**Background**

Hotels, restaurants, showrooms and clinics want a machine that greets visitors, answers them by screen and voice, gestures, and leads them to a table or room. It is a self-driving reception robot with two gesturing arms and a screen for a face. It carries nothing. Customers order it from a service-robot dealer's catalogue and have no technicians of their own.

**Goals**

- Drive at 1 m/s or more on clear level floor; climb 1:12 ramps and cross 8 mm sills.
- Stop from full speed within 0.6 m, and never drive off a step.
- Run 10 hours on a charge at a mean draw of 40 W; recharge within 3 hours.
- Screen of at least 12 inches, its centre 950 to 1,200 mm above the floor.
- Raise each arm at least 75 degrees forward; turn the head at least 40 degrees each way.
- Stay on all its wheels when a finger presses the screen with 5 N anywhere.
- No moving gap that can close on a finger.

**Constraints**

- At most 520 x 520 mm in plan with the arms hanging, and 1,350 mm high; it must turn on the spot in a 600 mm aisle.
- At most 22 kg, so that two people can lift it into a van.
- Indoor use among the public, children included; spilled drinks must be expected.
- It backs onto an existing dock with an infrared beacon and two sprung contacts, 32 mm apart and 66 mm above the floor, which supply 6 A.
- Enclosures round battery and power electronics to IEC 62368-1.
- 1,000 robots a year.
- Works cost below EUR 2,500, with tooling spread over three years.

---

**What the floor and the public ask**

I plan for 19 kg, or 186 N. A 1:12 ramp then takes 186/12 = 16 N of push, and starting at 1 m/s² adds 19 N. The harder loads come from people. A hand on the screen acts 1.2 m up on a base barely half a metre wide, so stability governs the layout.

**Turning in a 600 mm aisle**

Two driven wheels sit on the middle line, with two casters ahead and two behind. Driven wheels at the rear with a single caster in front would need no suspension. But with the axle 155 mm behind the middle, the front of a 460 mm base sweeps 155 + 230 = 385 mm, a 770 mm circle. With the axle in the middle, the hanging hands set the circle, at about 515 mm.

Each driven wheel is a bought 5.5 inch hub motor. It needs no gearbox or belt, which serves the cost aim. Its rated 2.5 N m on a 70 mm radius gives 36 N, so the pair covers the ramp start twice over.

**Keeping six wheels on the floor**

Six wheels on a rigid frame would leave the tyres spinning over a dip. Each motor therefore hangs in a milled 6061 swing arm, sprung to drop 8 mm and rise 7 mm. The spring gives 76 N at 46 mm from the pivot; at the axle, 96 mm away, that is 36 N. With some 18 N of wheel and arm, each tyre bears about 55 N.

The pivot is only 33 mm above the floor, so a newton of traction changes the tyre's load by 33/96 = 0.34 N. An aluminium beam ties the two arms together. Without it the robot could roll on casters only 194 mm apart; with it, the tyres at 305 mm resist rolling too.

The casters keep 186 - 110 = 76 N. A stronger spring would improve grip but unload them, and they hold the robot against a press on the screen.

**A mast without tooling**

A 4 mm aluminium plate, 440 mm across, carries the wheels, the battery and two bent 2 mm uprights. A 3 mm bridge across their tops carries shoulders and neck. In steel of the same thickness, plate and uprights would add about 3.6 kg and break the 22 kg limit. A cast frame would need its own tool; laser-cut sheet needs none at 1,000 a year. Two sawn angles under the plate spread the uprights' feet toward the casters.

**Arms that a visitor can pull**

An arm of 0.6 kg with its centre less than 0.1 m out needs under 0.6 N m when level; the bus servo is rated at 1.5. Bolting the arm to the servo's horn would be cheapest, but a 30 N sideways pull at the hand, 0.32 m out, puts 9.6 N m of bending on the servo's shaft.

Instead the arm sits on a hollow steel shaft in two 6802 bearings, 59 mm apart, which then see about 160 N each. A 1:1 pair of moulded gears links servo and shaft and leaves the bore free for the light's wires. The price is play: 0.3 mm at a 26 mm pitch radius is nearly 4 mm at the hand, and 0.08 mm at the gear's flats adds about 7. A hardened pin in a notch of the shaft's flange stops the arm at 90 degrees forward and 30 back.

**A head that turns and nods**

The same servo serves all four joints, again for cost. The neck turns 45 degrees each way on a hollow 25 mm spindle in two 6805 bearings. The nod servo drives the head directly, since the cables can pass beside it. At full nod the 1.5 kg head has its centre about 40 mm ahead of the axis, which asks 0.6 N m. The horn runs in a 3.5 mm acetal plate, so that the head's weight doesn't bend the servo's shaft.

The 13.3 inch screen leans back 15 degrees and nods 15 each way. Its centre lies 1,077 mm up, within reach of standing and seated visitors. At the back, the neck sleeve is a barrel about the nod axis, so the gap to the head stays even. Under the chin the gap must open and close, and a pleated cloth bellows covers it.

**Seeing the floor and stopping**

A lidar looks out of a slot round the front of the base. Two rangers above it look down through the slot and meet the floor about 730 mm ahead of the casters. Eight short-range sensors surround the wheels. Braking at 1.5 m/s² from 1.2 m/s takes 1.2²/3 = 0.48 m; 0.05 s of delay makes it 0.54 m. The 19 x 1.5 = 28.5 N of braking also takes 0.34 x 28.5 = 10 N off the tyres, so it asks a friction of 28.5/100 = 0.29. Full speed is allowed only straight ahead, over floor just swept; astern the limit is 0.2 m/s.

A stop button on the back brakes the wheels under power before cutting their supply. A second button frees them for pushing by hand.

**Power and cables**

Ten hours at 40 W want 400 Wh. A 25.9 V, 15 Ah pack holds 389 Wh and weighs 2.15 kg; it lies low, behind the axle. Power climbs one upright and data the other. The looms to head and arms pass through the hollow shafts, with slack between ties. The plated brass contacts sit at the dock's given height, with the dock sensor above them.

**Skins from moulds**

At this volume, and with screw bosses, ducts and recesses in the shells, moulded ABS beats thermoforming, which would need those features glued on. Shells round the pack and power boards are flame-retardant and mostly 3 mm thick; arms and head are 2.5 mm. The torso parts along its sides, so both halves draw straight off the tool. Gloss black panels lie in recesses. The rear vents open over a drained gutter, to keep a spilled drink off the boards.

**Building and opening it**

The chassis comes first, then wheels, boards, lidar and base shells. The shoulder bridge, arms, neck and face are built on the bench and put in whole. The front shell follows, then the battery from below, and the rear shell last. Taking off the rear shell alone reaches the boards on the deck and in the chest. The wheels and the battery come out downward; changing the battery is a workshop job.

**Check against the brief**

- Size: met, at 460 x 460 x 1,200 mm. Turning circle: met, about 515 mm with the arms hanging.
- Mass: 19 kg planned against 22, but not yet shown. The pieces must be added up and the first robot weighed.
- Speed: met, 1.2 m/s straight ahead. Ramp: met for force, but driven at 0.5 m/s.
- Sill: to be tested. Lifting the front casters over 8 mm takes about 41 N, and the tyres, which driving presses down, give 44/(1 - 0.4 x 0.34) = 51 N at a friction of 0.4. But to climb the edge themselves from rest, the tyres need a friction of 32.5/62 = 0.52. A grippier tread, or a run-up at a set speed, must be worked out first.
- Stop: met on paper, 0.54 m with the delay. Steps: to be tested.
- Running time: missed narrowly, 389/40 = 9.7 hours. The pack must grow to 16 Ah, which gives 414/40 = 10.4 hours, to be tested with the brakes asked for below, whose coils draw while it drives. Recharge: 15/6 = 2.5 hours, then 16/6 = 2.7, plus the final taper, to be tested with the robot asleep: awake, its two 8 W computers alone take 16/25.9 = 0.6 A of the dock's 6.
- Screen size and height: met, 13.3 inches, and 1,063 to 1,085 mm over the nod. Arm and head travel: met, 90 and 45 degrees.
- Screen press: met on paper with the head straight, to be tested with it turned. With the casters swivelled inward the front pair lifts at 38 x 278/1,190 = 9 N.
- Finger gaps: missed at the chin. Under the bellows the blunt rim comes within 14 mm of the neck. Beside the bellows the head's underside comes about as near to the torso. Servo and head weight, 2.7 N m over 64 mm, can press with 42 N. The forward nod must shrink from 15 to about 3 degrees and the head must stand further from the torso, so that both gaps keep the 25 mm that ISO 13854 asks for a finger, though the head then barely bows. The narrow space between arm and torso misses too: 720 mm up it is about 154 - 143 = 11 mm, and less toward the shoulder, so an arm coming down can draw a finger in. The arms must stand further out, until 25 mm stays free there as well, right up to the shoulder, and then be tested.
- Dock: met for contact height and spacing; homing to be tested.
- IEC 62368-1: flame-retardant shells are chosen; certification to be tested.
- Spilled drinks: to be tested. The gutter guards the base, but the vents in the back of the head are open. They need a drained baffle behind them.
- Volume: met by moulds for the skins and untooled sheet for the frame.
- Cost: not costed. Parts, labour and a 3,000th share of the tooling must be priced against the EUR 2,500 before release. The common servo, hub motors and laser-cut frame serve it.

Two dangers remain. A hard push at head height tips the robot at 22 to 27 N fore and aft, and at 27 N at most sideways; a small, light base allows little more. It must grow wider, and heavier low down, as far as 520 mm and 22 kg allow. With the casters 30 mm further out, that lifts the 22 N to 216 x 169/1,190 = 31 N. Wheel springs with more force and travel must carry the added 3 kg; otherwise the front casters, bearing 53 N instead of 38, need 41 x 53/38 = 57 N at a sill, more than the tyres' 51. If push tests show that a leaning child still tips it, the screen must come lower too. Even at the brief's 950 mm it tips at 216 x 169/1,063 = 34 N, so if that fails as well, the buyer must be asked for a wider base. And there is no holding brake: without power the shorted motors let it creep down a ramp, so it must be parked on level floor. A stop on a ramp can't wait for that: each hub motor needs a spring-applied brake with a hand release, for which the wider base must leave room. It must hold the ramp, yet be too weak to pitch the robot over when power fails at full speed.

The model that follows has none of these changes yet, and must not be released without them.

design.py (build123d, millimetres) builds the pieces and their assembly, and ends with product, the parts list, where each made piece names the folder of its shop programs. Its other words: bodies: what moves as one, the first standing still; joins: how the copies of a body hold; joints: a tree, each at 0 in the pose drawn; stops: copies that meet at the end of a range; couples: gears, screws, belts and cables; rolls: how it runs on the floor; springs: their two ends; order: each copy with the way it comes from, and how far; show: about six seconds of the product at work; along: threaded on before the wire is fixed; slings: cloth or cord fast to two bodies; yearly: how many are made in a year; spec: the ratings, loads, sizes and flows of such a product; drives: what moves each axis; tools: tool points with their payload; harnesses: wires and cables with their ends, holds and runs, cut to length. Part 1 of 4:

FILE: design.py
"""Timo reception robot: two driven wheels, two swinging arms, and a screen head that turns and nods."""
import math
from bisect import bisect
from functools import cache
from itertools import accumulate

from build123d import *


X, Y, Z = Vector(1, 0, 0), Vector(0, 1, 0), Vector(0, 0, 1)
LEFT, RIGHT = SIDES = (1, -1)  # the robot's left is +x
FRONT, REAR = -1, 1
THROUGH = 500
CLEAR = {3: 3.4, 4: 4.5, 5: 5.5, 6: 6.6, 8: 9}  # ISO 273 medium
COUNTERSINK = 9  # for ISO 10642 M4
CLINCH_HOLE, STANDOFF_HOLE = {4: 5.4, 5: 6.4}, 4.2  # self-clinching nuts and M3 standoffs

# Mouldings
WALL, THIN_WALL, SLEEVE_WALL = 3, 2.5, 2  # body and base; head and arms; neck
DRAFT, BOSS_DRAFT = 1.5, 0.6
SEAM = 0.15  # each rim stands back from the parting by this
FIT = 0.3
RIB = 1.6
BOSS_D, PILOT_D, PILOT_DEPTH = 6.2, 2.3, 9  # for 2.9 thread-forming screws
WELL_WALL, WELL_FLOOR = 1.6, 2
WELL_BORE = {3: 6.6, 4: 10}  # by screw size
FLOAT = 2  # the body shells' screws stand in upright slots, this much longer than wide
TAPE = 0.2  # double-sided tape under glass, bands and light rings

# Body: height, half width, depth to the front, depth to the back, fullness (2 is an ellipse)
BODY_ROWS = [(45, 230, 230, 230, 2.2), (100, 227, 227, 227, 2.2), (156, 219, 218, 218, 2.2), (205, 208, 206, 205, 2.2), (254, 191, 187, 183, 2.2),
             (312, 162, 160, 150, 2.2), (371, 135, 135, 121, 2.2), (429, 122, 123, 108, 2.25), (500, 118, 120, 104, 2.35), (575, 122, 121, 104, 2.45),
             (650, 131, 121, 104, 2.55), (720, 142, 117, 103, 2.7), (780, 153, 111, 100, 2.8), (825, 159, 104, 94, 2.85), (855, 159, 97, 87, 2.85),
             (880, 151, 86, 77, 2.8), (901, 133, 71, 64, 2.7), (916, 103, 55, 51, 2.5), (924, 70, 45, 44, 2.3), (930, 46, 39, 39, 2.1), (936, 32, 32, 32, 2)]
BACK_FULLNESS_SHARE = 0.5  # the back grows fuller toward the shoulders by this share of the front
BASE_R, BASE_FULLNESS = BODY_ROWS[0][1], BODY_ROWS[0][4]
RING_Z, RING_TOP, RING_INNER = 20, 51, 196
SLOT_Z, SLOT_H, SLOT_END = 203, 22, -33  # lidar slot: middle, height, centre of its round ends
PANEL, RECESS, RECESS_FLOOR = 2, 2.2, 2.2  # the black panels lie flush in recesses
BAND_PROUD = 1  # the long U band is this much thicker, so that it fills
# Right halves of the panels' edges, seen from the front (x, z)
COLLAR_EDGE = [(0, 836), (17, 838), (32, 846), (43, 857), (52, 873), (60, 898), (65, 922), (68, 945)]
CHEST_EDGE = [(0, 676), (34, 680), (57, 690), (73, 706), (87, 730), (100, 761), (118, 821), (135, 890), (147, 945)]
BIB_EDGE = [(0, 468), (25, 470), (48, 480), (68, 500), (81, 521), (96, 560), (108, 600), (125, 678), (141, 760), (156, 853)]
BACK_BIB_EDGE = [*BIB_EDGE[:6], (106, 600), (120, 678), (132, 760), (145, 853)]  # leaves the band its width beside the shoulder
BAND_EDGE = [(0, 382), (36, 386), (62, 396), (84, 411), (99, 430), (108, 452), (112, 473), (114, 497)]
BAND_FLANK_Y = 30
BAND_TRIM = [(-68, 436), (-60, 450), (-46, 470), (-38, 485), (-35, BAND_EDGE[-1][1] + FIT)]  # y, z: under the shell's lip the front band ends blunt
BACK_BAND_EDGE = [(0, 382), (33, 386), (56, 396), (76, 411), (89, 430), (97, 452), (101, 473), (103, BAND_EDGE[-1][1])]  # clear of the flank, so that it ends in no feather edge
GRILLE_Z, GRILLE_R, GRILLE_SLIT, GRILLE_SLITS = 764, 30, (10, 1.6), 40
SPEAKER_DUCT_D, SPEAKER_DUCT_Y = 72, -95
WINDOW_Z, WINDOW, WINDOW_SEAT, WINDOW_LEDGE = 619, (86, 20), -119, 2.5
NECK_D, HUB_D, MOVING_GAP = 77, 80, 1
SHOULDER_Z = 800
STOP_Z, POWER_Z, SWITCH_PAD_Y, SWITCH_PAD_D = 625, 560, 103, 36
RELEASE_Z, RELEASE_PAD_Y = 780, 95  # the wheels' release button, under the hand that pushes
STOP_HOLE, POWER_HOLE = 22.3, 19.2  # IEC 60947-5-1 22 mm; 19 mm push button
VENT_Z, VENT, VENT_PITCH, VENTS = 229, (34, 3), 9, 11  # behind the hatch, over the gutter
GUTTER_Y, GUTTER_W, GUTTER_H, GUTTER_WALL = 166, 104, 52, 2.4  # it stands on the base shell and reaches higher than the vents
DRAIN, DRAIN_PITCH = (14, 5), 54  # two notches in the rear shell's rim empty the gutter
CHEST_SCREWS, BAND_SCREWS = [(48, 712, -104, 89), (80, 830, -87, 75)], [(48, 432, -105, 90)]  # x, z, y in front and behind
SEAM_RIBS, SEAM_RIB_STAGGER = (235, 325, 425, 872), 5
RING_SCREWS = [(s * x, t * y) for x, y in ((198, 72), (62, 200)) for s in SIDES for t in SIDES]
ROOF_SCREWS, ROOF_END = [(s * x, -6) for x in (45, 165) for s in SIDES], 4
ROOF_Z = SLOT_Z + SLOT_H / 2
ROOF_RIBS, ROOF_RIB_END, ROOF_RIB_H = [(0, 172), (70, 160), (-70, 160), (160, 100), (-160, 100)], -12, 10  # x and length; they run on over the bent root
ROOF_BAY_W, ROOF_BAY_Y, ROOF_BAY_H = 86, -128, 3  # the roof steps up over the lidar's head, and clears it by 4
LEDGE_W, LEDGE_Y, LEDGE_RAMP = 80, -188, (4, 1.5)  # the roof's front lies on this ledge of the front shell
SPRUE_HOLE, SPRUE_HOLE_Y = 10, -7  # in the base shell, under the slot's roof
HATCH, HATCH_Y, HATCH_R = (256, 158), 86, 15  # the base's opening for frame, loom and boards

# Arms: height, front, back, thickness outward and inward from the parting, fullness outward and inward
ARM_X = 179
ARM_ROWS = [(501, -112, -102, 3, 3, 2.1, 2.1), (504, -128, -85, 11, 10, 2.2, 2.2), (515, -150, -58, 23, 20, 2.3, 2.3), (540, -168, -27, 33, 28, 2.3, 2.4),
            (570, -170, -3, 37, 30, 2.3, 2.5), (600, -153, 14, 39, 30, 2.3, 2.6), (630, -121, 26, 37, 29, 2.25, 2.7), (665, -85, 35, 34, 28, 2.2, 2.9),
            (705, -61, 41, 32, 26, 2.1, 3.1), (750, -51, 44, 29, 22, 2.1, 3.3), (795, -47, 44, 26, 18, 2.1, 3.5), (830, -40, 38, 22, 17, 2.1, 3.4),
            (851, -27, 26, 16, 14, 2.1, 3), (861, -12, 12, 7, 7, 2.1, 2.4), (863, -4, 4, 3, 3, 2.1, 2.1)]
ARM_SEAM, ARM_SEAM_TILT, ARM_SEAM_SIZE = (-50, 626), 6, 0.8  # where the forearm begins
ARM_PAD_X, ARM_PAD_D = 160, 72
LIGHT_AT, LIGHT_TILT, LIGHT_RADII, LIGHT_W, LIGHT_T = (-105, 570), 42, (52, 37), 5, 1.2
LIGHT_GAP, LIGHT_GAP_TURN, LIGHT_SEAT = 5, 84, 1.4
LIGHT_GUIDE_T, LIGHT_SLOT = 1.4, 2.6  # the ring's rib and its slot
LIGHT_WEBS = [(LIGHT_GAP_TURN, LIGHT_GAP + 1), (204, 2), (324, 2)]  # across the slot: turn, width
LED_COUNT, LED_ROOM = 24, 1.6
ARM_SCREWS, ARM_PEG, PEG_D = [(197, 0, 735), (201, -22, 660), (199, -22, 592), (204, *LIGHT_AT)], (0, 847), 3
WELL_PLUG = (7.9, 5)  # closes a screw well of the arm
ARM_PLATE_D, ARM_PLATE_TAIL, ARM_PLATE_EYE = 66, 22, 11
LIGHT_BOARD_X, LIGHT_BOARD_PITCH = 190, 56

# Head, in the plane of the face: depth, half width, half height, fullness
FACE_AT, FACE_LEAN = (0, -42, 1077), 15
HEAD_ROWS = [(8, 187, 128, 3.5), (30, 186, 124, 3.4), (55, 179, 115, 3.2), (80, 162, 99, 3), (100, 131, 76, 2.7), (113, 86, 48, 2.3), (119, 36, 20, 2.1), (120, 8, 5, 2)]
BEZEL_DEPTH, HEAD_A, HEAD_B, HEAD_FULLNESS = HEAD_ROWS[0]
GLASS_A, GLASS_B, GLASS_T = 181, 123.5, 2
DISPLAY, DISPLAY_SCREWS = (300, 180, 6), (90, 120)  # 13.3 inch, active area 294 x 165
HEAD_SCREWS, HEAD_SCREW_SEAT = (250, 200), 16
NECK_NOTCH_W, NECK_NOTCH_TOP = 83, -56
CAMERA_V, MIC_V, MIC_PITCH, MIC_PORT = 102, -102, 35, 2
MICS = [(k - 1.5) * MIC_PITCH for k in range(4)]
HEAD_VENT_V, HEAD_VENT = 26, (30, 2.5)

# Wheels and suspension
WHEEL_D, WHEEL_W, WHEEL_X = 140, 45, 152.5  # 5.5 inch hub motor
TREAD_LANES, TREAD_BLOCKS, TREAD_GROOVE = 5, 40, 1.6
AXLE_Z = WHEEL_D / 2
AXLE_D, AXLE_FLAT, AXLE_END_X = 15, 6, 104
CASTERS = [(s * 97, t * 155) for t in (FRONT, REAR) for s in SIDES]  # as far apart as they can swivel inside the ring
CASTER_D, CASTER_W, CASTER_TRAIL, CASTER_ROOM = 50, 40, 16, 48
SWING_X, SWING_W, SWING_T, SWING_RANGE = 116, 20, 10, (-4.7, 4.3)  # the wheels drop 8 and rise 7
BEAM_Y, BEAM_W, BEAM_T, BEAM_PITCH = -26, 20, 8, 9  # the beam ties the two swing arms together, so that the tyres hold the robot against rolling
PIVOT_Y, PIVOT_Z, PIVOT_D = -96, 33, 8  # low, so that drive and braking change the wheel's load little
BUSH_D, BUSH_BORE, BUSH_PRESS = 10, 8.06, 0.04  # pressed in, the bore closes to 8.02
SWING_TOP, AXLE_SEAT = PIVOT_Z + SWING_T, AXLE_Z - AXLE_FLAT
SWING_OUTLINE = [(PIVOT_Y - SWING_T, PIVOT_Z - SWING_T), (-84, PIVOT_Z - SWING_T), (-68, PIVOT_Z), (-14, PIVOT_Z), (22, 40), (22, AXLE_SEAT), (-22, AXLE_SEAT),
                 (-34, SWING_TOP), (PIVOT_Y - SWING_T, SWING_TOP)]  # y, z
SPRING_Y, GUIDE_HOLE = -50, 11
CAP_L, CAP_UNDER, CAP_PITCH = 40, 12.5, 27
BLOCK_W, BLOCK_T, BLOCK_LUG, BLOCK_GAP, BLOCK_THROAT, BLOCK_PITCH = 38, 20, 10, 22.2, 14, 28
BLIND_TAP = {4: (3.3, 10, 14), 5: (4.2, 14, 18)}  # by screw size: drill, depth of the thread and of the drill
PIVOT_HEAD, PIVOT_GROOVE, PIVOT_TAIL, RUNNING_PLAY = (11, 2), (6, 0.8), 3, 0.04  # DIN 6799 6 groove
PIVOT_SEAT = (8.04, 7)  # under its head the pin is tight in the block
SPRING_D, SPRING_WIRE, SPRING_COILS, SPRING_FREE = 18, 2, 3, 23.7  # 13 N/mm, 76 N as fitted: each tyre bears 55 N, and 31 N at full drop
SPRING_SEAT, SEAT_T, SEAT_SET, ADJUSTER_PITCH, ADJUSTER_L = (24, 8.4), 2, 1, 17, 8  # two set screws move the seat by 1 each way: 6 N at the tyre
GUIDE_D, GUIDE_HEAD, GUIDE_Z, REBOUND_T, BUMP_D, BUMP_L = 8, (20, 3), 25.5, 3, 13, 14

# Frame
CONTACT_T, SHEET, THICK_SHEET = 0.8, 2, 3
BEND_R = {CONTACT_T: 1, SHEET: 2, THICK_SHEET: 4}
TIE_SLOT, TIE_PITCH = (7, 3), 11
CHASSIS_Z, CHASSIS_T, CHASSIS_D = 64, 4, 440
CHASSIS_TOP = CHASSIS_Z + CHASSIS_T
RAIL_X, RAIL_LEG, RAIL_T, RAIL_L = 83, 20, 3, 214  # two angles under the chassis carry the mast's feet toward the castors
RAIL_SCREW_X, RAIL_SCREW_YS = 72, (-100, -46, 100)
SEAT_Z = CHASSIS_Z - SEAT_SET - SEAT_T
SPRING_FITTED, GUIDE_L, BLOCK_DROP = SEAT_Z - SWING_TOP, CHASSIS_Z - GUIDE_Z, CHASSIS_Z - PIVOT_Z
UPRIGHT_X, UPRIGHT_Y, UPRIGHT_W, UPRIGHT_FLANGE = 86, 35, 50, 24
UPRIGHT_FRONT, UPRIGHT_BACK = UPRIGHT_Y - UPRIGHT_W / 2, UPRIGHT_Y + UPRIGHT_W / 2
UPRIGHT_Z, UPRIGHT_TOP, UPRIGHT_TAB, UPRIGHT_TIES, BUTTON_TIE = 76, 715, (34, 35), (255, 400, 510), 600
FLANGE_HOLE_X, FLANGE_HOLES = 72, (372, 570, 665)
FOOT_Y, FOOT_L, FOOT_W, FOOT_H, FOOT_PITCH, FOOT_BOLT_X = 50, 80, 28, 74, 56, 69
FOOT_HOLES, BRIDGE_HOLES = [(0, 92), (0, 132)], [(-11, 704), (11, 704), (0, 730)]  # in the upright's web: from its middle, height
BRIDGE_PINS, SPRING_PIN, UPRIGHT_TOE = [(0, 702), (0, 744)], (4, 8), 19  # pins locate the bridge; the flanges' toes stand on the foot
CHEEK_X = UPRIGHT_X + THICK_SHEET
BRIDGE_Z, BRIDGE_FRONT, BRIDGE_BACK, BRIDGE_BOTTOM, BRIDGE_TAB_Z = 866, -42, 52, 695, 849
LOOM_TAB_Y, LOOM_TAB_W, LOOM_TAB_TIE, TURN_LEAD_TIE = -47, 24, 780, 825
BRACKET_W, BRACKET_FEET, CHEST_Y, WAIST_Y = 112, 164, -88, -105  # the two brackets between the uprights, and their outer faces
CHEST_BRACKET_Z, TONGUE_W, TONGUE_TOP, TONGUE_TIES = (550, 685), 96, 813, [(s * 34, 705) for s in SIDES]
TRUNK_TIE, SERVO_LEAD_TIE, MIC_TIE = (-14, 588), (-45, 668), (46, -36)  # (y, z) on the chest bracket's sides; on the head carrier
MOUNT_H, BASE_MOUNT_Z, RANGER_MOUNT_Z, ARM_MOUNT_Z = 3.2, 170, 205, 775  # self-adhesive tie mounts
FRONT_SCREWS = [(s * 40, y, z) for y, z in ((WAIST_Y, FLANGE_HOLES[0]), (CHEST_Y, 562), (CHEST_Y, 805)) for s in SIDES]
REAR_SCREWS = [(s * FLANGE_HOLE_X, UPRIGHT_BACK, z) for z in FLANGE_HOLES for s in SIDES] + [(0, UPRIGHT_BACK, BRIDGE_TAB_Z)]
POSTS, LOWER_POST, UPPER_POST = [(s * x, y) for x, y in ((140, 95), (60, 180)) for s in SIDES], 80, 50
DECK_Z, DECK_OUTLINE = CHASSIS_TOP + LOWER_POST, [(148, 74), (148, 130), (120, 168), (68, 189), (24, 189), (24, 212)]

# Electrics
BATTERY, BATTERY_Y, STRAP_W, STRAP_PITCH = (116, 136, 70), 100, 40, 164
PAD_L, PAD_T, PAD_R = 96, 3, 3  # foam on the top and the four sides of the pack
PAD_SQUEEZE, GASKET_SQUEEZE, MIC_SQUEEZE = 1, 1.5, 0.6  # foam is drawn free, this far into what presses it
BATTERY_BAY, BATTERY_TOP = (BATTERY[0] + 2 * PAD_T, BATTERY[1] + 2 * PAD_T), CHASSIS_Z + BATTERY[2]  # the pack comes out downward
STRAP_H = BATTERY_TOP + PAD_T - PAD_SQUEEZE + SHEET - CHASSIS_TOP
TRAY, TRAY_CORNER, TRAY_SCREWS = (124, 178), 18, (72, 156)
DRIVER, DRIVER_Y, DRIVER_SCREWS = (140, 80, 30), -86, (152, 50)
LIDAR_Y, LIDAR_Z, LIDAR_HEAD_D, LIDAR_FOOT_D, LIDAR_PITCH = -160, 160, 49, 54, 43
LIDAR_BRACKET, LIDAR_FEET = (110, 56), (134, 36)
DOCK_W, DOCK_TOP, DOCK_FACE, DOCK_SCREWS = 80, 79, 229, [(s * 33, 203) for s in SIDES]
CONTACT_W, CONTACT_LEG, CONTACTS = 22, 25, [(s * 16, 213) for s in SIDES]
SPADE_W, SPADE_ROOT, SPADE_L = 6.3, 3, 8  # DIN 46244 tab 6.3 x 0.8
BOARD_T, BOARD_HOLE, BOARD_INSET, STANDOFF_H = 1.6, 3.2, 5, 8
POWER_BOARD, POWER_BOARD_AT = (120, 84), (-62, 119)
NAV_COMPUTER, NAV_COMPUTER_AT = (100, 72), (62, 119)
STOP_BOARD, DRIVER_FLANGE = (164, 76), 3  # on four posts over the motor driver
DROP_SENSOR, DROP_SENSOR_PITCH, DROP_EYE, DROP_WINDOW = (24, 10, 8), 17, 7, 16
DROP_SPOTS = [(38, -204, 0), (156, -136, 50), (156, 136, 130), (46, 201, 90)]  # the left ones: x, y, turn; the eight enclose all castors and tyres
FLOOR_MOUNTS = [(122, -120, -90), (194, -50, 0), (194, 50, 0), (120, 166, 50)]  # the ties of their loom, likewise
RANGER, RANGER_EYE, RANGER_DIP, RANGER_SPLAY = (30, 18, 12), (125, -80, 229), 16, 7  # it looks out of the lidar's slot at the floor 730 ahead of the castors, 220 from the middle
RANGER_SCREWS, RANGER_WINDOW, RANGER_WINDOW_AT = [(-8, 5), (-22, 5)], (42, 10), 48  # along its beam from the eye, and above it
RANGER_BRACKET, RANGER_SEAT, RANGER_BOSSES = (30, 22, 22), 225, [(-7, 20), (-23, 20)]
DOCK_SENSOR, DOCK_SENSOR_PITCH, DOCK_SENSOR_Y, DOCK_EYES, DOCK_EYE = (44, 18, 14), 30, 205, (-15, 0, 15), 9
SERVO_BOARD, SERVO_BOARD_Z = (84, 70), 619
HEAD_COMPUTER, HEAD_COMPUTER_V = (100, 60), 56
LIGHT_BOARD_RADII, LIGHT_BOARD_EYE = (55, 39), 12
DEPTH_CAMERA, DEPTH_CAMERA_PITCH = (25, 90, 25), 45
SPEAKER_HOLE, SPEAKER_PITCH, SPEAKER_FLANGE = 62, 62, 4
MIC_BAR, MIC_GASKET_T, MIC_GASKET_HOLE = (130, 12), 2, 4
GASKET, GASKET_T = (80, 68), CHEST_Y - SPEAKER_FLANGE - SPEAKER_DUCT_Y + GASKET_SQUEEZE
STOP_L, POWER_L = 36, 28
CAMERA_PITCH, MIC_SCREW_PITCH, MIC_SOCKET_U = 24, 120, 49

# Joints: z runs along the axis from the outer face of the bridge
SERVO_L, SERVO_W, SERVO_H, SERVO_PILOT = 46, 25, 35, 22
SERVO_SCREWS = [(x, s * 8) for x in (16, 29) for s in SIDES]
SERVO_SOCKET = (25, -25)  # x and z, on both long sides
HORN_D, HORN_Z, HORN_PCD, HORN_PILOT = 20, 7, 14, 6
MODULE, TEETH, GEAR_W, GEAR_WEB, BACKLASH = 2, 26, 8, 2.5, 0.3
GEAR_CENTRES = MODULE * TEETH
LEAD_IN, HOUSING_FLANGE_T, HOUSING_RIM_T, COLLAR_T = 0.5, 6, 14, 2
SEAT_PRESS, JOURNAL_PLAY = 0.01, 0.01  # bearing seats M7; journals g6, so that an arm draws off by hand
PIN_D, PIN_L, PIN_DEPTH, PIN_PRESS, NOTCH_W = 6, 16, 11, 0.02, 8  # a stop pin in the housing's rim, and its notch in the shaft's flange
SHAFT_END = -HORN_Z - GEAR_W - 3.5
ARM_RANGE, TURN_RANGE, NOD_RANGE = (-90, 30), (-45, 45), (-15, 15)
ARM_BEARING, NECK_BEARING = (15, 24, 5), (25, 37, 7)  # 6802 and 6805
ARM_CIRCLIP, NECK_CIRCLIP, END_PLAY = (14.3, 1), (23.9, 1.2), 0.1  # DIN 471: groove, thickness; the groove is this much wider
ARM_HOUSING = dict(length=61, barrel=31, flange=54, rim=54, spigot=29, bore=21.5)
NECK_HOUSING = dict(length=42, barrel=42, flange=66, rim=62, spigot=42, bore=34)
ARM_SHAFT = dict(bore=9, flats=13, collar=17.5, flange=46, flange_t=5, pilot=14, pilot_l=8)
NECK_SHAFT = dict(bore=14, flats=23, collar=28, flange=52, flange_t=6, pilot=17, pilot_l=5.5)
NECK_SPACER, NECK_SPACER_L = (28, 25.1), NECK_HOUSING["length"] + THICK_SHEET - 2 * NECK_BEARING[2]  # between the inner rings
ARM_HOUSING_PCD, NECK_HOUSING_PCD, HUB_PCD = 42, 57, 25
ARM_STOP_R, NECK_STOP_R, NOD_STOP_R = 21, 24.5, 22
HUB_DEPTH = 16
YOKE_Z = BRIDGE_Z + NECK_HOUSING["length"] + COLLAR_T + NECK_SHAFT["flange_t"]
YOKE_X = {LEFT: 18, RIGHT: 22}  # inner faces of the servo's cheek and the pivot's cheek
YOKE_TOE, YOKE_BASE, YOKE_CHEEK, YOKE_SCREWS, SLEEVE_PITCH = 13, 48, 32, (12, 35), 61
NOD_Z, SLEEVE_TOP, SLEEVE_SLANT = 1000, 992, 24
HOOD_R, HOOD_END_R, HOOD_W = 46, 35, 74  # the sleeve's back is a barrel about the nod axis
THROAT_R, THROAT_Y = 63, -39  # behind the chin the sleeve is square, and fills the corners of the head's notch
BELLOWS_W, BELLOWS_T, BELLOWS_R, BELLOWS_V = 80, 1, 2.2, -122  # v: the lower edge of its flange on the bezel
BELLOWS_FOLDS, BELLOWS_END = (965, 952, 961, 948, 960), 951  # heights of its crests and troughs from the chin back, and of the lower edge of its flange on the sleeve
EAR_R, EAR_GAP, NOD_SLEEVE_BORE, NOD_SLEEVE_L = 13, 1.1, 5.2, 5
NOD_END_PLAY = 0.5  # the horn stands this far out of its bearing, so that its screws never clamp the ear on it
NOD_BEARING_W, NOD_BEARING_T, NOD_BEARING_BORE = 30, HORN_Z - THICK_SHEET - NOD_END_PLAY, HORN_D + RUNNING_PLAY
EAR_X = {LEFT: YOKE_X[LEFT] + HORN_Z, RIGHT: YOKE_X[RIGHT] + THICK_SHEET + EAR_GAP}
NOD_BOLTS = [(0, 0), (NOD_STOP_R, 0)]  # pivot and stop
CARRIER_W, CARRIER_SCREWS, CARRIER_OUTLINE = 12, (200, 204), [(108, 110), (108, 92), (56, 72)]
BRACKET_WEB, BRACKET_SCREWS = 44, (24, 28)

FACE = Plane(FACE_AT, x_dir=-X, z_dir=Y.rotate(Axis.X, -FACE_LEAN))
NOD_AXIS = FACE.to_local_coords(Vector(0, 0, NOD_Z))
LIGHT = Plane((ARM_X, *LIGHT_AT), x_dir=Y.rotate(Axis.X, LIGHT_TILT), z_dir=X)
SHOULDER = {s: Plane((s * CHEEK_X, 0, SHOULDER_Z), x_dir=Z, z_dir=X * s) for s in SIDES}
SHOULDER_STOP = {s: Plane(SHOULDER[s].origin, x_dir=Z.rotate(Axis.X, sum(ARM_RANGE) / 2), z_dir=X * s) for s in SIDES}
NECK = Plane.XY.offset(BRIDGE_Z)
DROP_SENSORS, FLOOR_MOUNT = ([Plane((s * x, y, CHASSIS_TOP), x_dir=X.rotate(Axis.Z, s * turn), z_dir=Z) for s in SIDES for x, y, turn in spots] for spots in (DROP_SPOTS, FLOOR_MOUNTS))
RANGER_FOOT = {s: Plane((s * RANGER_EYE[0], RANGER_EYE[1], RANGER_SEAT), x_dir=-Y.rotate(Axis.Z, s * RANGER_SPLAY), z_dir=Z) for s in SIDES}  # under the eye, x ahead
RANGER_AIM = Plane((0, 0, RANGER_EYE[2] - RANGER_SEAT), x_dir=X.rotate(Axis.Y, RANGER_DIP), z_dir=-Y)  # on its foot, x along the beam
SERVOS = [*(Plane((s * CHEEK_X, 0, SHOULDER_Z - GEAR_CENTRES), x_dir=-Y, z_dir=-X * s) for s in SIDES),  # left arm, right arm, turn, nod
          Plane((GEAR_CENTRES, 0, BRIDGE_Z), x_dir=-Y, z_dir=-Z), Plane((YOKE_X[LEFT], 0, NOD_Z), x_dir=-Z, z_dir=X)]


# ---------------------------------------------------------------- Sculpted skins

def faired(rows, gaps):
    """A curve of even curvature through rows that lie these gaps apart: gives the row at any distance, and the rows' own distances."""
    rates = [[(q - p) / h for p, q in zip(a, b)] for a, b, h in zip(rows, rows[1:], gaps)]
    slopes = [*rates, rates[-1]]
    for _ in range(30):
        for k in range(len(rows)):
            near = [(j, min(j, k)) for j in (k - 1, k + 1) if 0 <= j < len(rows)]
            slopes[k] = [sum((3 * rates[g][i] - slopes[j][i]) / gaps[g] for j, g in near) / sum(2 / gaps[g] for _, g in near) for i in range(len(rows[0]))]
    run = [0, *accumulate(gaps)]

    def row(s):
        k = min(max(bisect(run, s) - 1, 0), len(gaps) - 1)
        h, t = gaps[k], (s - run[k]) / gaps[k]
        return [(1 + 2 * t) * (1 - t) ** 2 * a + t * (1 - t) ** 2 * h * p + t * t * (3 - 2 * t) * b + t * t * (t - 1) * h * q
                for a, b, p, q in zip(rows[k], rows[k + 1], slopes[k], slopes[k + 1])]
    return row, run


def sculpt(rows, depth, draft, around):
    """A loft along z through rows (z, x0, x1, size to -y and to +y, fullness to -y and to +y), this depth under their surface, with draft at the parting y = 0."""
    row, run = faired(rows, [math.hypot(b[0] - a[0], (b[2] - b[1] - a[2] + a[1]) / 2) for a, b in zip(rows, rows[1:])])

    def point(s, turn, side):
        z, x0, x1, *halves = row(s)
        size, n = halves[side > 0::2]
        r = side * (abs(math.cos(turn)) ** n + abs(math.sin(turn)) ** n) ** (-1 / n)
        return Vector((x0 + x1 + (x1 - x0) * r * math.cos(turn)) / 2, size * r * math.sin(turn), z)

    def sunk(s, turn, side):
        p = point(s, turn, side)
        out = (point(s, turn + 0.001, side) - point(s, turn - 0.001, side)).cross(point(s + 0.1, turn, side) - point(s - 0.1, turn, side))
        return p - out.normalized() * (depth + taper(abs(p.Y), draft) * math.exp(-abs(p.Y) / 30))

    sections = []
    for s in sorted([*run, *((a + b) / 2 for a, b in zip(run, run[1:]))]):
        halves = [[sunk(s, math.pi * k / around, side) for k in range(around + 1)] for side in SIDES]
        halves[1][0], halves[1][-1] = halves[0][-1], halves[0][0]
        if s in (0, run[-1]):
            halves = [[Vector(p.X, p.Y, halves[0][0].Z) for p in half] for half in halves]
        sections.append(Wire([Edge.make_spline(half, parameters=list(range(around + 1))) for half in halves]))
    return Solid.make_loft(sections)


@cache
def body_skin(depth=0):
    return sculpt([(z, -a, a, front, back, n, BASE_FULLNESS + (n - BASE_FULLNESS) * BACK_FULLNESS_SHARE) for z, a, front, back, n in BODY_ROWS], depth, DRAFT, 20)


@cache
def arm_skin(depth=0):
    return Pos(ARM_X, 0, 0) * Rot(0, 0, 90) * sculpt(ARM_ROWS, depth, DRAFT, 16)


@cache
def head_skin(depth=0):
    ahead = (BEZEL_DEPTH - 10, HEAD_A + 0.3, HEAD_B + 1, HEAD_FULLNESS)
    return sculpt([(w, -a, a, b, b, n, n) for w, a, b, n in (ahead, *HEAD_ROWS)], depth, 0, 24)


def on_skin(skin, start, way):
    """Where a line from inside leaves the skin."""
    return max((p for p, _ in skin.find_intersection_points(Axis(start, way))), key=way.dot)


# ---------------------------------------------------------------- Features

def taper(length, angle=DRAFT):
    return length * math.tan(math.radians(angle))


def corners(w, h):
    return [(s * w / 2, t * h / 2) for s in SIDES for t in SIDES]


def circle_of(d, count, first=0):
    return [(d / 2 * math.cos(a), d / 2 * math.sin(a)) for a in (math.radians(first + 360 * k / count) for k in range(count))]


def in_plan(planes, spots):
    """Where these spots of each plane lie, seen from above."""
    return [tuple(plane.from_local_coords(at))[:2] for plane in planes for at in spots]


def block(x=(-THROUGH, THROUGH), y=(-THROUGH, THROUGH), z=(-THROUGH, 3 * THROUGH)):
    """A box between these limits."""
    return Solid.make_box(*(abs(b - a) for a, b in (x, y, z)), Plane((min(x), min(y), min(z))))


def rod(d, z0, z1, at=(0, 0)):
    return Solid.make_cylinder(d / 2, z1 - z0, Plane((*at, z0)))


def peg(at, way, d, length, draft=0.0):
    """A pin from a point along a direction; with draft it grows on its way."""
    plane = Plane(at, z_dir=way)
    return Solid.make_cone(d / 2, d / 2 + taper(length, draft), length, plane) if draft else Solid.make_cylinder(d / 2, length, plane)


def rib(plane, length, height, root=RIB):
    """A drafted rib that stands on the plane, along its x."""
    return Solid.extrude_taper(plane * Face.make_rect(length, root), plane.z_dir * height, BOSS_DRAFT)


def well(seat, way, size, length):
    """A sunk screw seat that opens along way: its body, and the two bores in it."""
    return (peg(seat, way, WELL_BORE[size] + 2 * WELL_WALL, length, BOSS_DRAFT),
            [peg(Vector(seat) + way * WELL_FLOOR, way, WELL_BORE[size], length, BOSS_DRAFT), peg(Vector(seat) - way, way, CLEAR[size], WELL_FLOOR + 2)])


def pilot(seat, way, depth=PILOT_DEPTH):
    """The cored hole of a screw boss."""
    return peg(Vector(seat) - way, way, PILOT_D + 0.1, depth + 1, -BOSS_DRAFT)


def float_slot(at, size):
    """An upright slot through a wall that faces y."""
    with BuildPart() as slot:
        with BuildSketch(Plane(at, x_dir=Z, z_dir=Y)):
            SlotCenterToCenter(FLOAT, CLEAR[size])
        extrude(amount=WALL, both=True)
    return slot.part


def blind_taps(plane, size, spots):
    """Tapped holes in the piece that is being built, from the plane against its normal."""
    drill, thread, depth = BLIND_TAP[size]
    add([plane * rod(d, -deep, 0, at) for at in spots for d, deep in ((size, thread), (drill, depth))], mode=Mode.SUBTRACT)


def pierce(plane, d, spots, reach=5):
    """Round holes in the piece that is being built, square to the plane and this far to both sides of it."""
    add([plane * rod(d, -reach, reach, at) for at in spots], mode=Mode.SUBTRACT)


def stop_arc(r, travel, play):
    """The middle line of a curved slot, centred on x, whose ends a pin with this play meets at the ends of its travel."""
    half = (travel[1] - travel[0] - math.degrees(play / r)) / 2
    return Edge.make_circle(r, start_angle=-half, end_angle=half)


def squircle(a, b, n, z=0):
    """A face between an ellipse and a rectangle, with half sizes a and b."""
    spots = [(x * r * a, y * r * b, z) for x, y in circle_of(2, 48) for r in [(abs(x) ** n + abs(y) ** n) ** (-1 / n)]]
    return Face(Wire([Edge.make_spline([Vector(p) for p in spots], periodic=True, parameters=list(range(49)))]))


def drum(n, *levels):
    """A straight loft through squircles (z, a, b)."""
    return Solid.make_loft([squircle(a, b, n, z).outer_wire() for z, a, b in levels], ruled=True)


def u_curve(half, outward, longer):
    """A panel's U-shaped edge from its right half, moved outward, and made longer at its ends."""
    curve = Edge.make_spline([Vector(-x, 0, z) for x, z in half[:0:-1]] + [Vector(x, 0, z) for x, z in half])
    return Edge.make_spline([curve @ (k / 40) + Y.cross(curve % (k / 40)) * outward + (curve % (k / 40)) * {0: -longer, 40: longer}.get(k, 0) for k in range(41)])


def drawn_through(edges, side):
    """An outline in the front view, drawn through the front or the back of the body."""
    return Solid.extrude(Pos(0, -side * WALL, 0) * Face(Wire(edges)), Y * side * BASE_R)


def chest_prism(side, grow=0.0):
    """The chest panel: between the collar and the bib."""
    curves = [u_curve(COLLAR_EDGE, -grow, 0), u_curve(CHEST_EDGE, grow, 0)]
    return drawn_through([*curves, *(Edge.make_line(curves[0] @ end, curves[1] @ end) for end in (0, 1))], side)


def band_edges(side, grow, narrower=1.0):
    """The U band: from its lower edge on it takes in the whole flank, up to the arm's root."""
    upper, lower = (BIB_EDGE, BAND_EDGE) if side == FRONT else (BACK_BIB_EDGE, BACK_BAND_EDGE)
    curves = [u_curve(upper, -grow, grow), u_curve([(x * narrower, z) for x, z in lower], grow, -grow)]
    flanks = [Edge.make_line(p, q) for end, s in enumerate((RIGHT, LEFT)) for a, b in [(curves[0] @ end, curves[1] @ end)]
              for path in [(a, (s * BASE_R, 0, a.Z), (s * BASE_R, 0, b.Z), b)] for p, q in zip(path, path[1:])]
    return [*curves, *flanks]


def band_prism(side, grow=0.0):
    return drawn_through(band_edges(side, grow), side)


def drafted_band_prism(side, grow):
    """The band itself: its lower edge has draft where it grazes the flank."""
    levels = [(y, 1 - taper(y - BAND_FLANK_Y, BOSS_DRAFT) / BAND_EDGE[-3][0]) for y in (-WALL, BASE_R)]
    return Solid.make_loft([Pos(0, side * y, 0) * Wire(band_edges(side, grow, narrower)) for y, narrower in levels], ruled=True)


# ---------------------------------------------------------------- Body shells and panels

def panel_seats(side, screws=CHEST_SCREWS + BAND_SCREWS, under=0):
    """Where the panels' bosses stand on a body shell."""
    return [Vector(s * x, ys[side == REAR] - side * under, z) for x, z, *ys in screws for s in SIDES]


def lidar_slot(grow=0.0):
    with BuildPart() as slot:
        with BuildSketch(Plane.YZ):
            with Locations((SLOT_END - BASE_R / 2, SLOT_Z)):
                SlotCenterToCenter(BASE_R, SLOT_H + 2 * grow)
        extrude(amount=THROUGH, both=True)
    return slot.part


def body_half(side):
    return block(y=(side * SEAM, side * THROUGH), z=(SLOT_Z, 2 * THROUGH))


def shoulder_opening():
    return peg((-BASE_R, 0, SHOULDER_Z), X, HUB_D + 2 * MOVING_GAP, 2 * BASE_R)


def seam_ribs(side):
    """Ribs along the rim whose tips reach into the other shell and keep the seam flush."""
    ribs = []
    for z in SEAM_RIBS:
        z += side * SEAM_RIB_STAGGER
        rim = on_skin(body_skin(WALL), (0, side, z), X).X
        root = abs(on_skin(body_skin(WALL / 2), (rim - 6, 0, z), Y * side).Y) + 4
        for s in SIDES:
            ribs.append(rib(Plane((s * rim, side * root, z), x_dir=X, z_dir=-Y * side), 12, root + 4, RIB + taper(root, BOSS_DRAFT)))
    return ribs


def body_shell(side, inside, holes):
    """Half of the body with the recesses for its two panels; inside: what stands on its wall; holes: what is cored."""
    wells = [well(seat, Y * side, 3, 20) for seat in panel_seats(side, under=WELL_FLOOR)]
    flank_x, flank_z = BAND_EDGE[-3]
    with BuildPart() as recesses:
        add([chest_prism(side), band_prism(side)])
        add(body_skin(RECESS), mode=Mode.SUBTRACT)
    with BuildPart() as floors:
        add([chest_prism(side, WALL), band_prism(side, WALL)])
        if side == FRONT:
            add([block(x=(s * flank_x, s * THROUGH), y=(-side, side * BASE_R / 2), z=(flank_z, BAND_EDGE[-1][1])) for s in SIDES])
        add(body_skin(RECESS + RECESS_FLOOR), mode=Mode.SUBTRACT)
    with BuildPart() as room:
        add(body_skin(WALL))
        add(floors.part, mode=Mode.SUBTRACT)
        add([*inside, *seam_ribs(side), *(body for body, _ in wells)], mode=Mode.SUBTRACT)
    with BuildPart() as tips:
        add(seam_ribs(side))
        add(block(y=(side * SEAM, -side * THROUGH)), mode=Mode.INTERSECT)
        add(body_skin(WALL + FIT), mode=Mode.INTERSECT)
    with BuildPart() as shell:
        add(body_skin())
        add(body_half(side), mode=Mode.INTERSECT)
        add(recesses.part, mode=Mode.SUBTRACT)
        add(room.part, mode=Mode.SUBTRACT)
        add(tips.part)
        add([rod(NECK_D + 2 * MOVING_GAP, SHOULDER_Z + HUB_D, 2 * THROUGH), shoulder_opening()], mode=Mode.SUBTRACT)
        add([*holes, *(bore for _, bores in wells for bore in bores)], mode=Mode.SUBTRACT)
    return shell.part


def window_prism(grow, y0, y1):
    with BuildPart() as prism:
        with BuildSketch(Plane.XZ.offset(-y0)):
            with Locations((0, WINDOW_Z)):
                SlotOverall(WINDOW[0] + 2 * grow, WINDOW[1] + 2 * grow, rotation=90)
        extrude(amount=y0 - y1)
    return prism.part


def roof_ledge():
    """Its ramp lifts the slot's roof as the front shell goes on."""
    top, (run, rise), root = ROOF_Z + ROOF_BAY_H, LEDGE_RAMP, LEDGE_Y - 13
    draft = taper(LEDGE_Y - root, BOSS_DRAFT)
    with BuildPart() as ledge:
        with BuildSketch(Plane.YZ):
            Polygon((root, top - THIN_WALL), (LEDGE_Y, top - THIN_WALL + draft), (LEDGE_Y, top - rise), (LEDGE_Y - run, top - draft), (root, top), align=None)
        extrude(amount=LEDGE_W, both=True)
        add(rib(Plane((0, root - 1, top), x_dir=X, z_dir=Y), LEDGE_W, LEDGE_Y - root + 2, SLOT_H), mode=Mode.INTERSECT)
    return ledge.part


def make_front_shell():
    duct = (0, SPEAKER_DUCT_Y, GRILLE_Z)
    inside = [peg(seat, -Y, BOSS_D, 45, BOSS_DRAFT) for seat in FRONT_SCREWS]
    inside += [peg(duct, -Y, SPEAKER_DUCT_D + 2 * PANEL, 30, DRAFT), window_prism(PANEL, WINDOW_SEAT + WALL, -BASE_R), roof_ledge()]
    holes = [pilot(seat, -Y, min(20, seat[1] - on_skin(body_skin(RECESS + RECESS_FLOOR), seat, -Y).Y)) for seat in FRONT_SCREWS]
    holes += [lidar_slot(), peg(Vector(duct) + Y, -Y, SPEAKER_DUCT_D, 30, DRAFT), window_prism(SEAM, WINDOW_SEAT, -BASE_R), window_prism(-WINDOW_LEDGE, CHEST_Y, -BASE_R)]
    return body_shell(FRONT, inside, holes)


def make_rear_shell():
    wells = [well(seat, Y, 4, 70) for seat in REAR_SCREWS]
    inside, holes = [body for body, _ in wells], [bores[0] for _, bores in wells] + [float_slot(seat, 4) for seat in REAR_SCREWS]
    for y, z, d in ((SWITCH_PAD_Y, STOP_Z, STOP_HOLE), (SWITCH_PAD_Y, POWER_Z, POWER_HOLE), (RELEASE_PAD_Y, RELEASE_Z, STOP_HOLE)):
        inside.append(peg((0, y - WALL, z), Y, SWITCH_PAD_D + 2 * WALL, 10, DRAFT))
        holes += [peg((0, y, z), Y, SWITCH_PAD_D, 10, DRAFT), peg((0, UPRIGHT_BACK, z), Y, d, BASE_R)]
    with BuildPart() as vents:
        with BuildSketch(Plane.XZ):
            with Locations((0, VENT_Z)), GridLocations(VENT_PITCH, 0, VENTS, 1):
                SlotOverall(*VENT, rotation=90)
            with Locations((0, SLOT_Z)), GridLocations(DRAIN_PITCH, 0, 2, 1):
                SlotOverall(*DRAIN)
        extrude(amount=-BASE_R)
    return body_shell(REAR, inside, [*holes, *vents.solids()])


def panel(prism, side, screws, proud=0):
    """A piece of the body's skin, with screw bosses on its back."""
    seats = panel_seats(side, screws)
    with BuildPart() as room:
        add(body_skin(PANEL))
        add([peg(seat, Y * side, BOSS_D, 20, BOSS_DRAFT) for seat in seats], mode=Mode.SUBTRACT)
    with BuildPart() as skin:
        add(body_skin(-proud) if proud else body_skin())
        add(body_half(side), mode=Mode.INTERSECT)
        add(prism(side, -SEAM), mode=Mode.INTERSECT)
        add(room.part, mode=Mode.SUBTRACT)
        add([shoulder_opening(), *(pilot(seat, Y * side) for seat in seats)], mode=Mode.SUBTRACT)
    return skin.part


def make_chest_panel():
    with BuildPart() as chest:
        add(panel(chest_prism, FRONT, CHEST_SCREWS))
        with BuildSketch(Plane.XZ):
            with Locations((0, GRILLE_Z)), PolarLocations(GRILLE_R, GRILLE_SLITS):
                SlotOverall(*GRILLE_SLIT)
        extrude(amount=BASE_R, mode=Mode.SUBTRACT)
    return chest.part


def make_back_panel():
    with BuildPart() as back:
        add(panel(chest_prism, REAR, CHEST_SCREWS))
        add(peg((0, RELEASE_PAD_Y, RELEASE_Z), Y, SWITCH_PAD_D, 10), mode=Mode.SUBTRACT)
    return back.part


def make_front_band():
    with BuildPart() as band:
        add(panel(drafted_band_prism, FRONT, BAND_SCREWS, BAND_PROUD))
        with BuildSketch(Plane.YZ):
            Polygon(*BAND_TRIM[::-1], (WALL, BAND_TRIM[0][1]), (WALL, BAND_TRIM[-1][1] + FIT), align=None)
        extrude(amount=BASE_R, both=True, mode=Mode.SUBTRACT)
    return band.part


def make_back_band():
    return panel(drafted_band_prism, REAR, BAND_SCREWS, BAND_PROUD)


def make_sensor_window():
    with BuildPart() as window:
        with BuildSketch():
            SlotOverall(*WINDOW, rotation=90)
        extrude(amount=PANEL)
    return window.part


# ---------------------------------------------------------------- Base shells

def make_base_ring():
    floor, outer = RING_Z + WALL, BASE_R - taper(RING_TOP - RING_Z, 1)
    wells = [well((x, y, CHASSIS_Z), -Z, 4, CHASSIS_Z - RING_Z - 1) for x, y in RING_SCREWS]
    with BuildPart() as rib_room:  # the ribs' tops locate the base shell
        add(drum(BASE_FULLNESS, (RING_Z + 1, outer - 2, outer - 2), (RING_TOP - 1, BASE_R - 2, BASE_R - 2)))
        add(drum(BASE_FULLNESS, (RING_TOP - 2, *[BASE_R - WALL - FIT] * 2), (RING_TOP + 6, *[BASE_R - WALL - 1] * 2)))
    with BuildPart() as ribs:
        for x, y in RING_SCREWS:
            out = Vector(x, y).normalized()
            add(rib(Plane(Vector(x, y, floor - 1) + out * 15, x_dir=out, z_dir=Z), 28, RING_TOP - floor + 5, RIB + 0.4))
        add(rib_room.part, mode=Mode.INTERSECT)
    with BuildPart() as ring:
        add(drum(BASE_FULLNESS, (RING_Z, outer - 1.5, outer - 1.5), (RING_Z + 1.5, outer, outer), (RING_TOP, BASE_R, BASE_R)))
        add(drum(BASE_FULLNESS, (floor, outer - WALL, outer - WALL), (RING_TOP + 1, BASE_R - WALL, BASE_R - WALL)), mode=Mode.SUBTRACT)
        with BuildSketch():
            Circle(RING_INNER)
            with Locations(*CASTERS):
                Circle(CASTER_ROOM)
            for x, y in DROP_EYES:
                SlotCenterPoint(Vector(x, y) - Vector(x, y).normalized() * DROP_WINDOW / 2, (x, y), DROP_WINDOW)
        extrude(amount=RING_TOP, mode=Mode.SUBTRACT)
        add([*ribs.solids(), *(body for body, _ in wells)])
        add([bore for _, bores in wells for bore in bores], mode=Mode.SUBTRACT)
    return ring.part


def dock_notch():  # for the charging contacts
    with BuildPart() as notch:
        with BuildSketch(Plane.XZ):
            with Locations((0, RING_TOP - 1)):
                Trapezoid(DOCK_W + 3, DOCK_TOP - RING_TOP + 3, 90 - DRAFT, align=(Align.CENTER, Align.MIN))
        extrude(amount=-THROUGH)
    return notch.part


def gutter():
    """A wall round the inside of the rear vents: what falls or runs in stays off the boards, and drains to the outside."""
    with BuildPart() as wall:
        for inset, draft, mode in ((0, BOSS_DRAFT, Mode.ADD), (GUTTER_WALL, -BOSS_DRAFT, Mode.SUBTRACT)):
            for z in (-1, GUTTER_H):
                with BuildSketch(Plane.XY.offset(SLOT_Z + z)), Locations((0, GUTTER_Y + GUTTER_W / 2)):
                    inward = inset + taper(z, draft)
                    RectangleRounded(GUTTER_W - 2 * inward, GUTTER_W - 2 * inward, 2 * WALL - inward)
            loft(ruled=True, mode=mode)
        add(body_skin(WALL + FIT), mode=Mode.INTERSECT)
    return wall.part

def base_moulding():
    with BuildPart() as room:
        add(body_skin(WALL))
        add(block(z=(0, SLOT_Z - WALL)), mode=Mode.INTERSECT)
        add(lidar_slot(WALL), mode=Mode.SUBTRACT)
        add([peg((x, y, SLOT_Z - PILOT_DEPTH - 1), Z, BOSS_D, PILOT_DEPTH, BOSS_DRAFT) for x, y in ROOF_SCREWS], mode=Mode.SUBTRACT)
        for x in (-110, -45, 45, 110):  # ribs under the slot's floor
            add(rib(Plane((x, SLOT_END - 65, SLOT_Z - SLOT_H / 2 - 1), x_dir=Y, z_dir=-Z), 125, 10), mode=Mode.SUBTRACT)
    with BuildPart() as lugs:  # they locate the rear shell
        for x, y in circle_of(2 * RING_INNER, 12)[1:6]:
            add(rib(Plane((x, y, SLOT_Z - 1), x_dir=(x, y, 0), z_dir=Z), 24, 6))
        add(body_skin(WALL + FIT), mode=Mode.INTERSECT)
    with BuildPart() as shell:
        add(body_skin())
        add(block(z=(RING_TOP, SLOT_Z)), mode=Mode.INTERSECT)
        add(lidar_slot(), mode=Mode.SUBTRACT)
        add(room.part, mode=Mode.SUBTRACT)
        add([lugs.part, gutter()])
        with BuildSketch(Plane.XY.offset(SLOT_Z - SLOT_H)):
            with Locations((0, HATCH_Y)):
                RectangleRounded(*HATCH, HATCH_R)
            with Locations((0, LIDAR_Y)):
                Circle(LIDAR_FOOT_D / 2 + MOVING_GAP)
            with Locations((0, SPRUE_HOLE_Y)):
                Circle(SPRUE_HOLE / 2)
            with Locations(*POSTS):
                Circle(CLEAR[4] / 2)
            with Locations(*ROOF_SCREWS):
                Circle(PILOT_D / 2)
        extrude(amount=2 * SLOT_H, mode=Mode.SUBTRACT)
        add(dock_notch(), mode=Mode.SUBTRACT)
    return shell.part


def make_base_shell():
    with BuildPart() as shell:
        add(base_moulding())
        pierce(Plane.XZ.offset(-BASE_R), DOCK_EYE, [(x, DECK_Z - DOCK_SENSOR[2] / 2) for x in DOCK_EYES], 20)  # the dock sensor looks through these
    return shell.part


def roof_bay(grow=0.0):
    with BuildPart() as bay:
        with BuildSketch(Plane.XY.offset(ROOF_Z - 1)), Locations((0, ROOF_BAY_Y + grow)):
            RectangleRounded(ROOF_BAY_W + 2 * grow, BASE_R, 8 + grow, align=(Align.CENTER, Align.MAX))
        extrude(amount=ROOF_BAY_H + grow + 1, taper=DRAFT)
    return bay.part


def make_slot_roof():
    seats = [(*at, RANGER_SEAT) for at in in_plan(RANGER_FOOT.values(), RANGER_BOSSES)]
    with BuildPart() as roof:
        add([lidar_slot(THIN_WALL), roof_bay(THIN_WALL)])
        add(block(y=(SLOT_END, ROOF_END), z=(SLOT_Z, SLOT_Z + THIN_WALL)))
        for x, length in ROOF_RIBS:
            add(rib(Plane((x, ROOF_RIB_END - length / 2, SLOT_Z + 1), x_dir=Y, z_dir=Z), length, SLOT_H / 2 + ROOF_RIB_H - 1, RIB + taper(SLOT_H, BOSS_DRAFT)))
        add([peg(seat, -Z, BOSS_D, RANGER_SEAT - ROOF_Z - 1, BOSS_DRAFT) for seat in seats])
        add([lidar_slot(), roof_bay(), block(z=(0, SLOT_Z)), *(pilot(seat, -Z) for seat in seats)], mode=Mode.SUBTRACT)
        add(body_skin(WALL + FIT), mode=Mode.INTERSECT)
        add([rod(CLEAR[3], 0, THROUGH, at) for at in ROOF_SCREWS], mode=Mode.SUBTRACT)
        with BuildSketch(*RANGER_FOOT.values()), Locations((RANGER_WINDOW_AT, 0)):  # the rangers look down through these
            SlotOverall(*RANGER_WINDOW)
        extrude(amount=-SLOT_H, mode=Mode.SUBTRACT)
    return roof.part


# ---------------------------------------------------------------- Arms

@cache
def forearm_seam():
    with BuildPart() as groove:
        with Locations(Pos(ARM_X, *ARM_SEAM) * Rot(-ARM_SEAM_TILT, 0, 0)):
            Box(BASE_R, BASE_R, ARM_SEAM_SIZE)
        add(arm_skin(ARM_SEAM_SIZE / 2), mode=Mode.SUBTRACT)
    return groove.part


def light_prism(grow=0.0):
    """The open oval of the light ring, drawn outward through the forearm."""
    with BuildPart() as prism:
        with BuildSketch(LIGHT.offset(WALL)):
            Ellipse(*(r + LIGHT_W / 2 + grow for r in LIGHT_RADII))
            Ellipse(*(r - LIGHT_W / 2 - grow for r in LIGHT_RADII), mode=Mode.SUBTRACT)
            Rectangle(BASE_R, LIGHT_GAP - 2 * grow, LIGHT_GAP_TURN, align=(Align.MIN, Align.CENTER), mode=Mode.SUBTRACT)
        extrude(amount=60)
    return prism.part


def light_slot():
    """The slot in the floor of the ring's groove; two webs and the ring's gap carry the middle of the oval."""
    with BuildPart() as slot:
        with BuildSketch(LIGHT.offset(WALL)):
            Ellipse(*(r + LIGHT_SLOT / 2 for r in LIGHT_RADII))
            Ellipse(*(r - LIGHT_SLOT / 2 for r in LIGHT_RADII), mode=Mode.SUBTRACT)
            for turn, width in LIGHT_WEBS:
                Rectangle(BASE_R, width, turn, align=(Align.MIN, Align.CENTER), mode=Mode.SUBTRACT)
        extrude(amount=60)
    return slot.part


def light_guide():
    """The rib on the ring's back: it stands over the lamps, and mixes their light on its way out."""
    foot, height = LIGHT.offset(LIGHT_BOARD_X + BOARD_T + LED_ROOM - ARM_X), 30
    with BuildPart() as guide:
        for way, mode in ((1, Mode.ADD), (-1, Mode.SUBTRACT)):
            for z in (0, height):
                with BuildSketch(foot.offset(z)):
                    Ellipse(*(r + way * (LIGHT_GUIDE_T / 2 + taper(z, BOSS_DRAFT)) for r in LIGHT_RADII))
            loft(ruled=True, mode=mode)
        for turn, width in LIGHT_WEBS:
            out = foot.x_dir.rotate(Axis.X, turn)
            add(rib(Plane(foot.origin + out * LIGHT_RADII[1] - X, x_dir=out, z_dir=X), 40, height + 2, width + 1.4), mode=Mode.SUBTRACT)
    return guide.part


@cache
def make_left_inner_arm():
    pad = Vector(ARM_PAD_X, 0, SHOULDER_Z)
    wells = [well(seat, -X, 3, 60) for seat in ARM_SCREWS]
    with BuildPart() as room:
        add(arm_skin(THIN_WALL))
        add(peg(pad + X * THIN_WALL, -X, HUB_D + 2 * (MOVING_GAP + THIN_WALL), 14, DRAFT), mode=Mode.SUBTRACT)
        add(peg(pad + X * THIN_WALL, X, ARM_PAD_D - 2 * THIN_WALL, 14, DRAFT))
        add(peg((ARM_X - WALL, *ARM_PEG), -X, BOSS_D, 20, BOSS_DRAFT), mode=Mode.SUBTRACT)
    with BuildPart() as posts:
        add([body for body, _ in wells])
        add(arm_skin(LIGHT_SEAT), mode=Mode.INTERSECT)
    with BuildPart() as half:
        add(arm_skin())
        add(block(x=(0, ARM_X - SEAM)), mode=Mode.INTERSECT)
        add(peg(pad, -X, HUB_D + 2 * MOVING_GAP, 14, DRAFT), mode=Mode.SUBTRACT)  # the flat seat of the hub
        add(peg(pad, X, ARM_PAD_D, 14, DRAFT))
        add(forearm_seam(), mode=Mode.SUBTRACT)
        add(room.part, mode=Mode.SUBTRACT)
        add(posts.part)
        add([bore for _, bores in wells for bore in bores], mode=Mode.SUBTRACT)
        add(peg((ARM_X, *ARM_PEG), -X, PEG_D + 0.2, 10), mode=Mode.SUBTRACT)
        with BuildSketch(Plane(pad, x_dir=Y, z_dir=X)):
            Circle(ARM_SHAFT["pilot"] / 2 + 0.1)
            with Locations(*circle_of(HUB_PCD, 4, 45)):
                Circle(CLEAR[4] / 2)
        extrude(amount=2 * WALL, both=True, mode=Mode.SUBTRACT)
    return half.part


@cache
def make_left_outer_arm():
    seats = ARM_SCREWS + [tuple(LIGHT.from_local_coords((s * LIGHT_BOARD_PITCH / 2, 0, LIGHT_BOARD_X + BOARD_T - ARM_X))) for s in SIDES]
    with BuildPart() as groove:
        add(light_prism(SEAM))
        add(arm_skin(LIGHT_SEAT), mode=Mode.SUBTRACT)
    with BuildPart() as bosses:
        add([peg(seat, X, BOSS_D, 35, BOSS_DRAFT) for seat in seats])
        add(peg((ARM_X - 7, *ARM_PEG), X, PEG_D - 0.2, 40, BOSS_DRAFT))
        add(arm_skin(LIGHT_SEAT), mode=Mode.INTERSECT)
    with BuildPart() as half:
        add(arm_skin())
        add(block(x=(ARM_X + SEAM, THROUGH)), mode=Mode.INTERSECT)
        add([forearm_seam(), groove.part], mode=Mode.SUBTRACT)
        add(arm_skin(THIN_WALL), mode=Mode.SUBTRACT)
        add(bosses.part)
        add([pilot(seat, X, round(on_skin(arm_skin(THIN_WALL), seat, X).X - seat[0])) for seat in seats], mode=Mode.SUBTRACT)
        add(light_slot(), mode=Mode.SUBTRACT)
    return half.part


@cache
def make_left_light_ring():
    with BuildPart() as room:
        add(arm_skin(LIGHT_T))
        add(light_guide(), mode=Mode.SUBTRACT)
    with BuildPart() as ring:
        add(light_prism())
        add(arm_skin(), mode=Mode.INTERSECT)
        add(room.part, mode=Mode.SUBTRACT)
    return ring.part


def mirrored(left):
    with BuildPart() as right:
        add(left)
        mirror(about=Plane.YZ, mode=Mode.REPLACE)
    return right.part


def make_right_inner_arm():
    return mirrored(make_left_inner_arm())


def make_right_outer_arm():
    return mirrored(make_left_outer_arm())


def make_right_light_ring():
    return mirrored(make_left_light_ring())


# ---------------------------------------------------------------- Head shells (z = 0 is the face, +z goes back)

def face_openings():
    """For the display and the camera."""
    with BuildSketch() as openings:
        RectangleRounded(DISPLAY[0] + 1, DISPLAY[1] + 1, 1)
        with Locations((0, CAMERA_V)):
            Circle(4.5)
    return openings.sketch


def make_head_bezel():
    floor, inset = GLASS_T + THIN_WALL, THIN_WALL + FIT
    seats = [(*at, HEAD_SCREW_SEAT) for at in corners(*HEAD_SCREWS)] + [(*at, CARRIER_W) for at in corners(*CARRIER_SCREWS)]

    def level(w, inward):
        return w, HEAD_A - inward, HEAD_B - inward
    with BuildPart() as bezel:
        add(drum(HEAD_FULLNESS, level(0, 2.5), level(0.6, 1.1), level(2, 0.3), level(BEZEL_DEPTH, 0)))
        add(drum(HEAD_FULLNESS, level(BEZEL_DEPTH - 1, inset - 0.15), level(BEZEL_DEPTH + 2, inset + 0.3)))  # lip
        add(block((-NECK_NOTCH_W / 2, NECK_NOTCH_W / 2), (-THROUGH, 0), (BEZEL_DEPTH, THROUGH)), mode=Mode.SUBTRACT)  # no lip faces the neck
        add(drum(HEAD_FULLNESS, level(floor, inset + 1.4), level(BEZEL_DEPTH + 3, inset + 1.25)), mode=Mode.SUBTRACT)
        extrude(squircle(GLASS_A + 0.5, GLASS_B + 0.5, HEAD_FULLNESS, -1), GLASS_T + TAPE + 1, dir=Z, mode=Mode.SUBTRACT)
        add([peg(seat, -Z, BOSS_D, seat[2] - floor + 1, BOSS_DRAFT) for seat in seats])
        add([pilot(seat, -Z, seat[2] - floor + 0.8) for seat in seats], mode=Mode.SUBTRACT)
        with BuildSketch():
            add(face_openings())
            with Locations(*((u, MIC_V) for u in MICS)):
                Circle(MIC_PORT / 2)
        extrude(amount=floor + 1, mode=Mode.SUBTRACT)
    return bezel.part


def make_head_shell():
    wells = [well((u, v, HEAD_SCREW_SEAT), Z, 3, 70) for u, v in corners(*HEAD_SCREWS)]
    with BuildPart() as room:
        add(head_skin(THIN_WALL))
        add([body for body, _ in wells], mode=Mode.SUBTRACT)
    with BuildPart() as shell:
        add(head_skin())
        add(block(z=(BEZEL_DEPTH, THROUGH)), mode=Mode.INTERSECT)
        add(room.part, mode=Mode.SUBTRACT)
        add([bore for _, bores in wells for bore in bores], mode=Mode.SUBTRACT)
        with BuildSketch():
            with Locations((0, NECK_NOTCH_TOP - HEAD_B)):
                SlotOverall(2 * HEAD_B, NECK_NOTCH_W, rotation=90)
            with Locations((0, HEAD_VENT_V)), GridLocations(VENT_PITCH, 0, VENTS, 1):
                SlotOverall(*HEAD_VENT, rotation=90)
        extrude(amount=THROUGH, mode=Mode.SUBTRACT)
    return shell.part
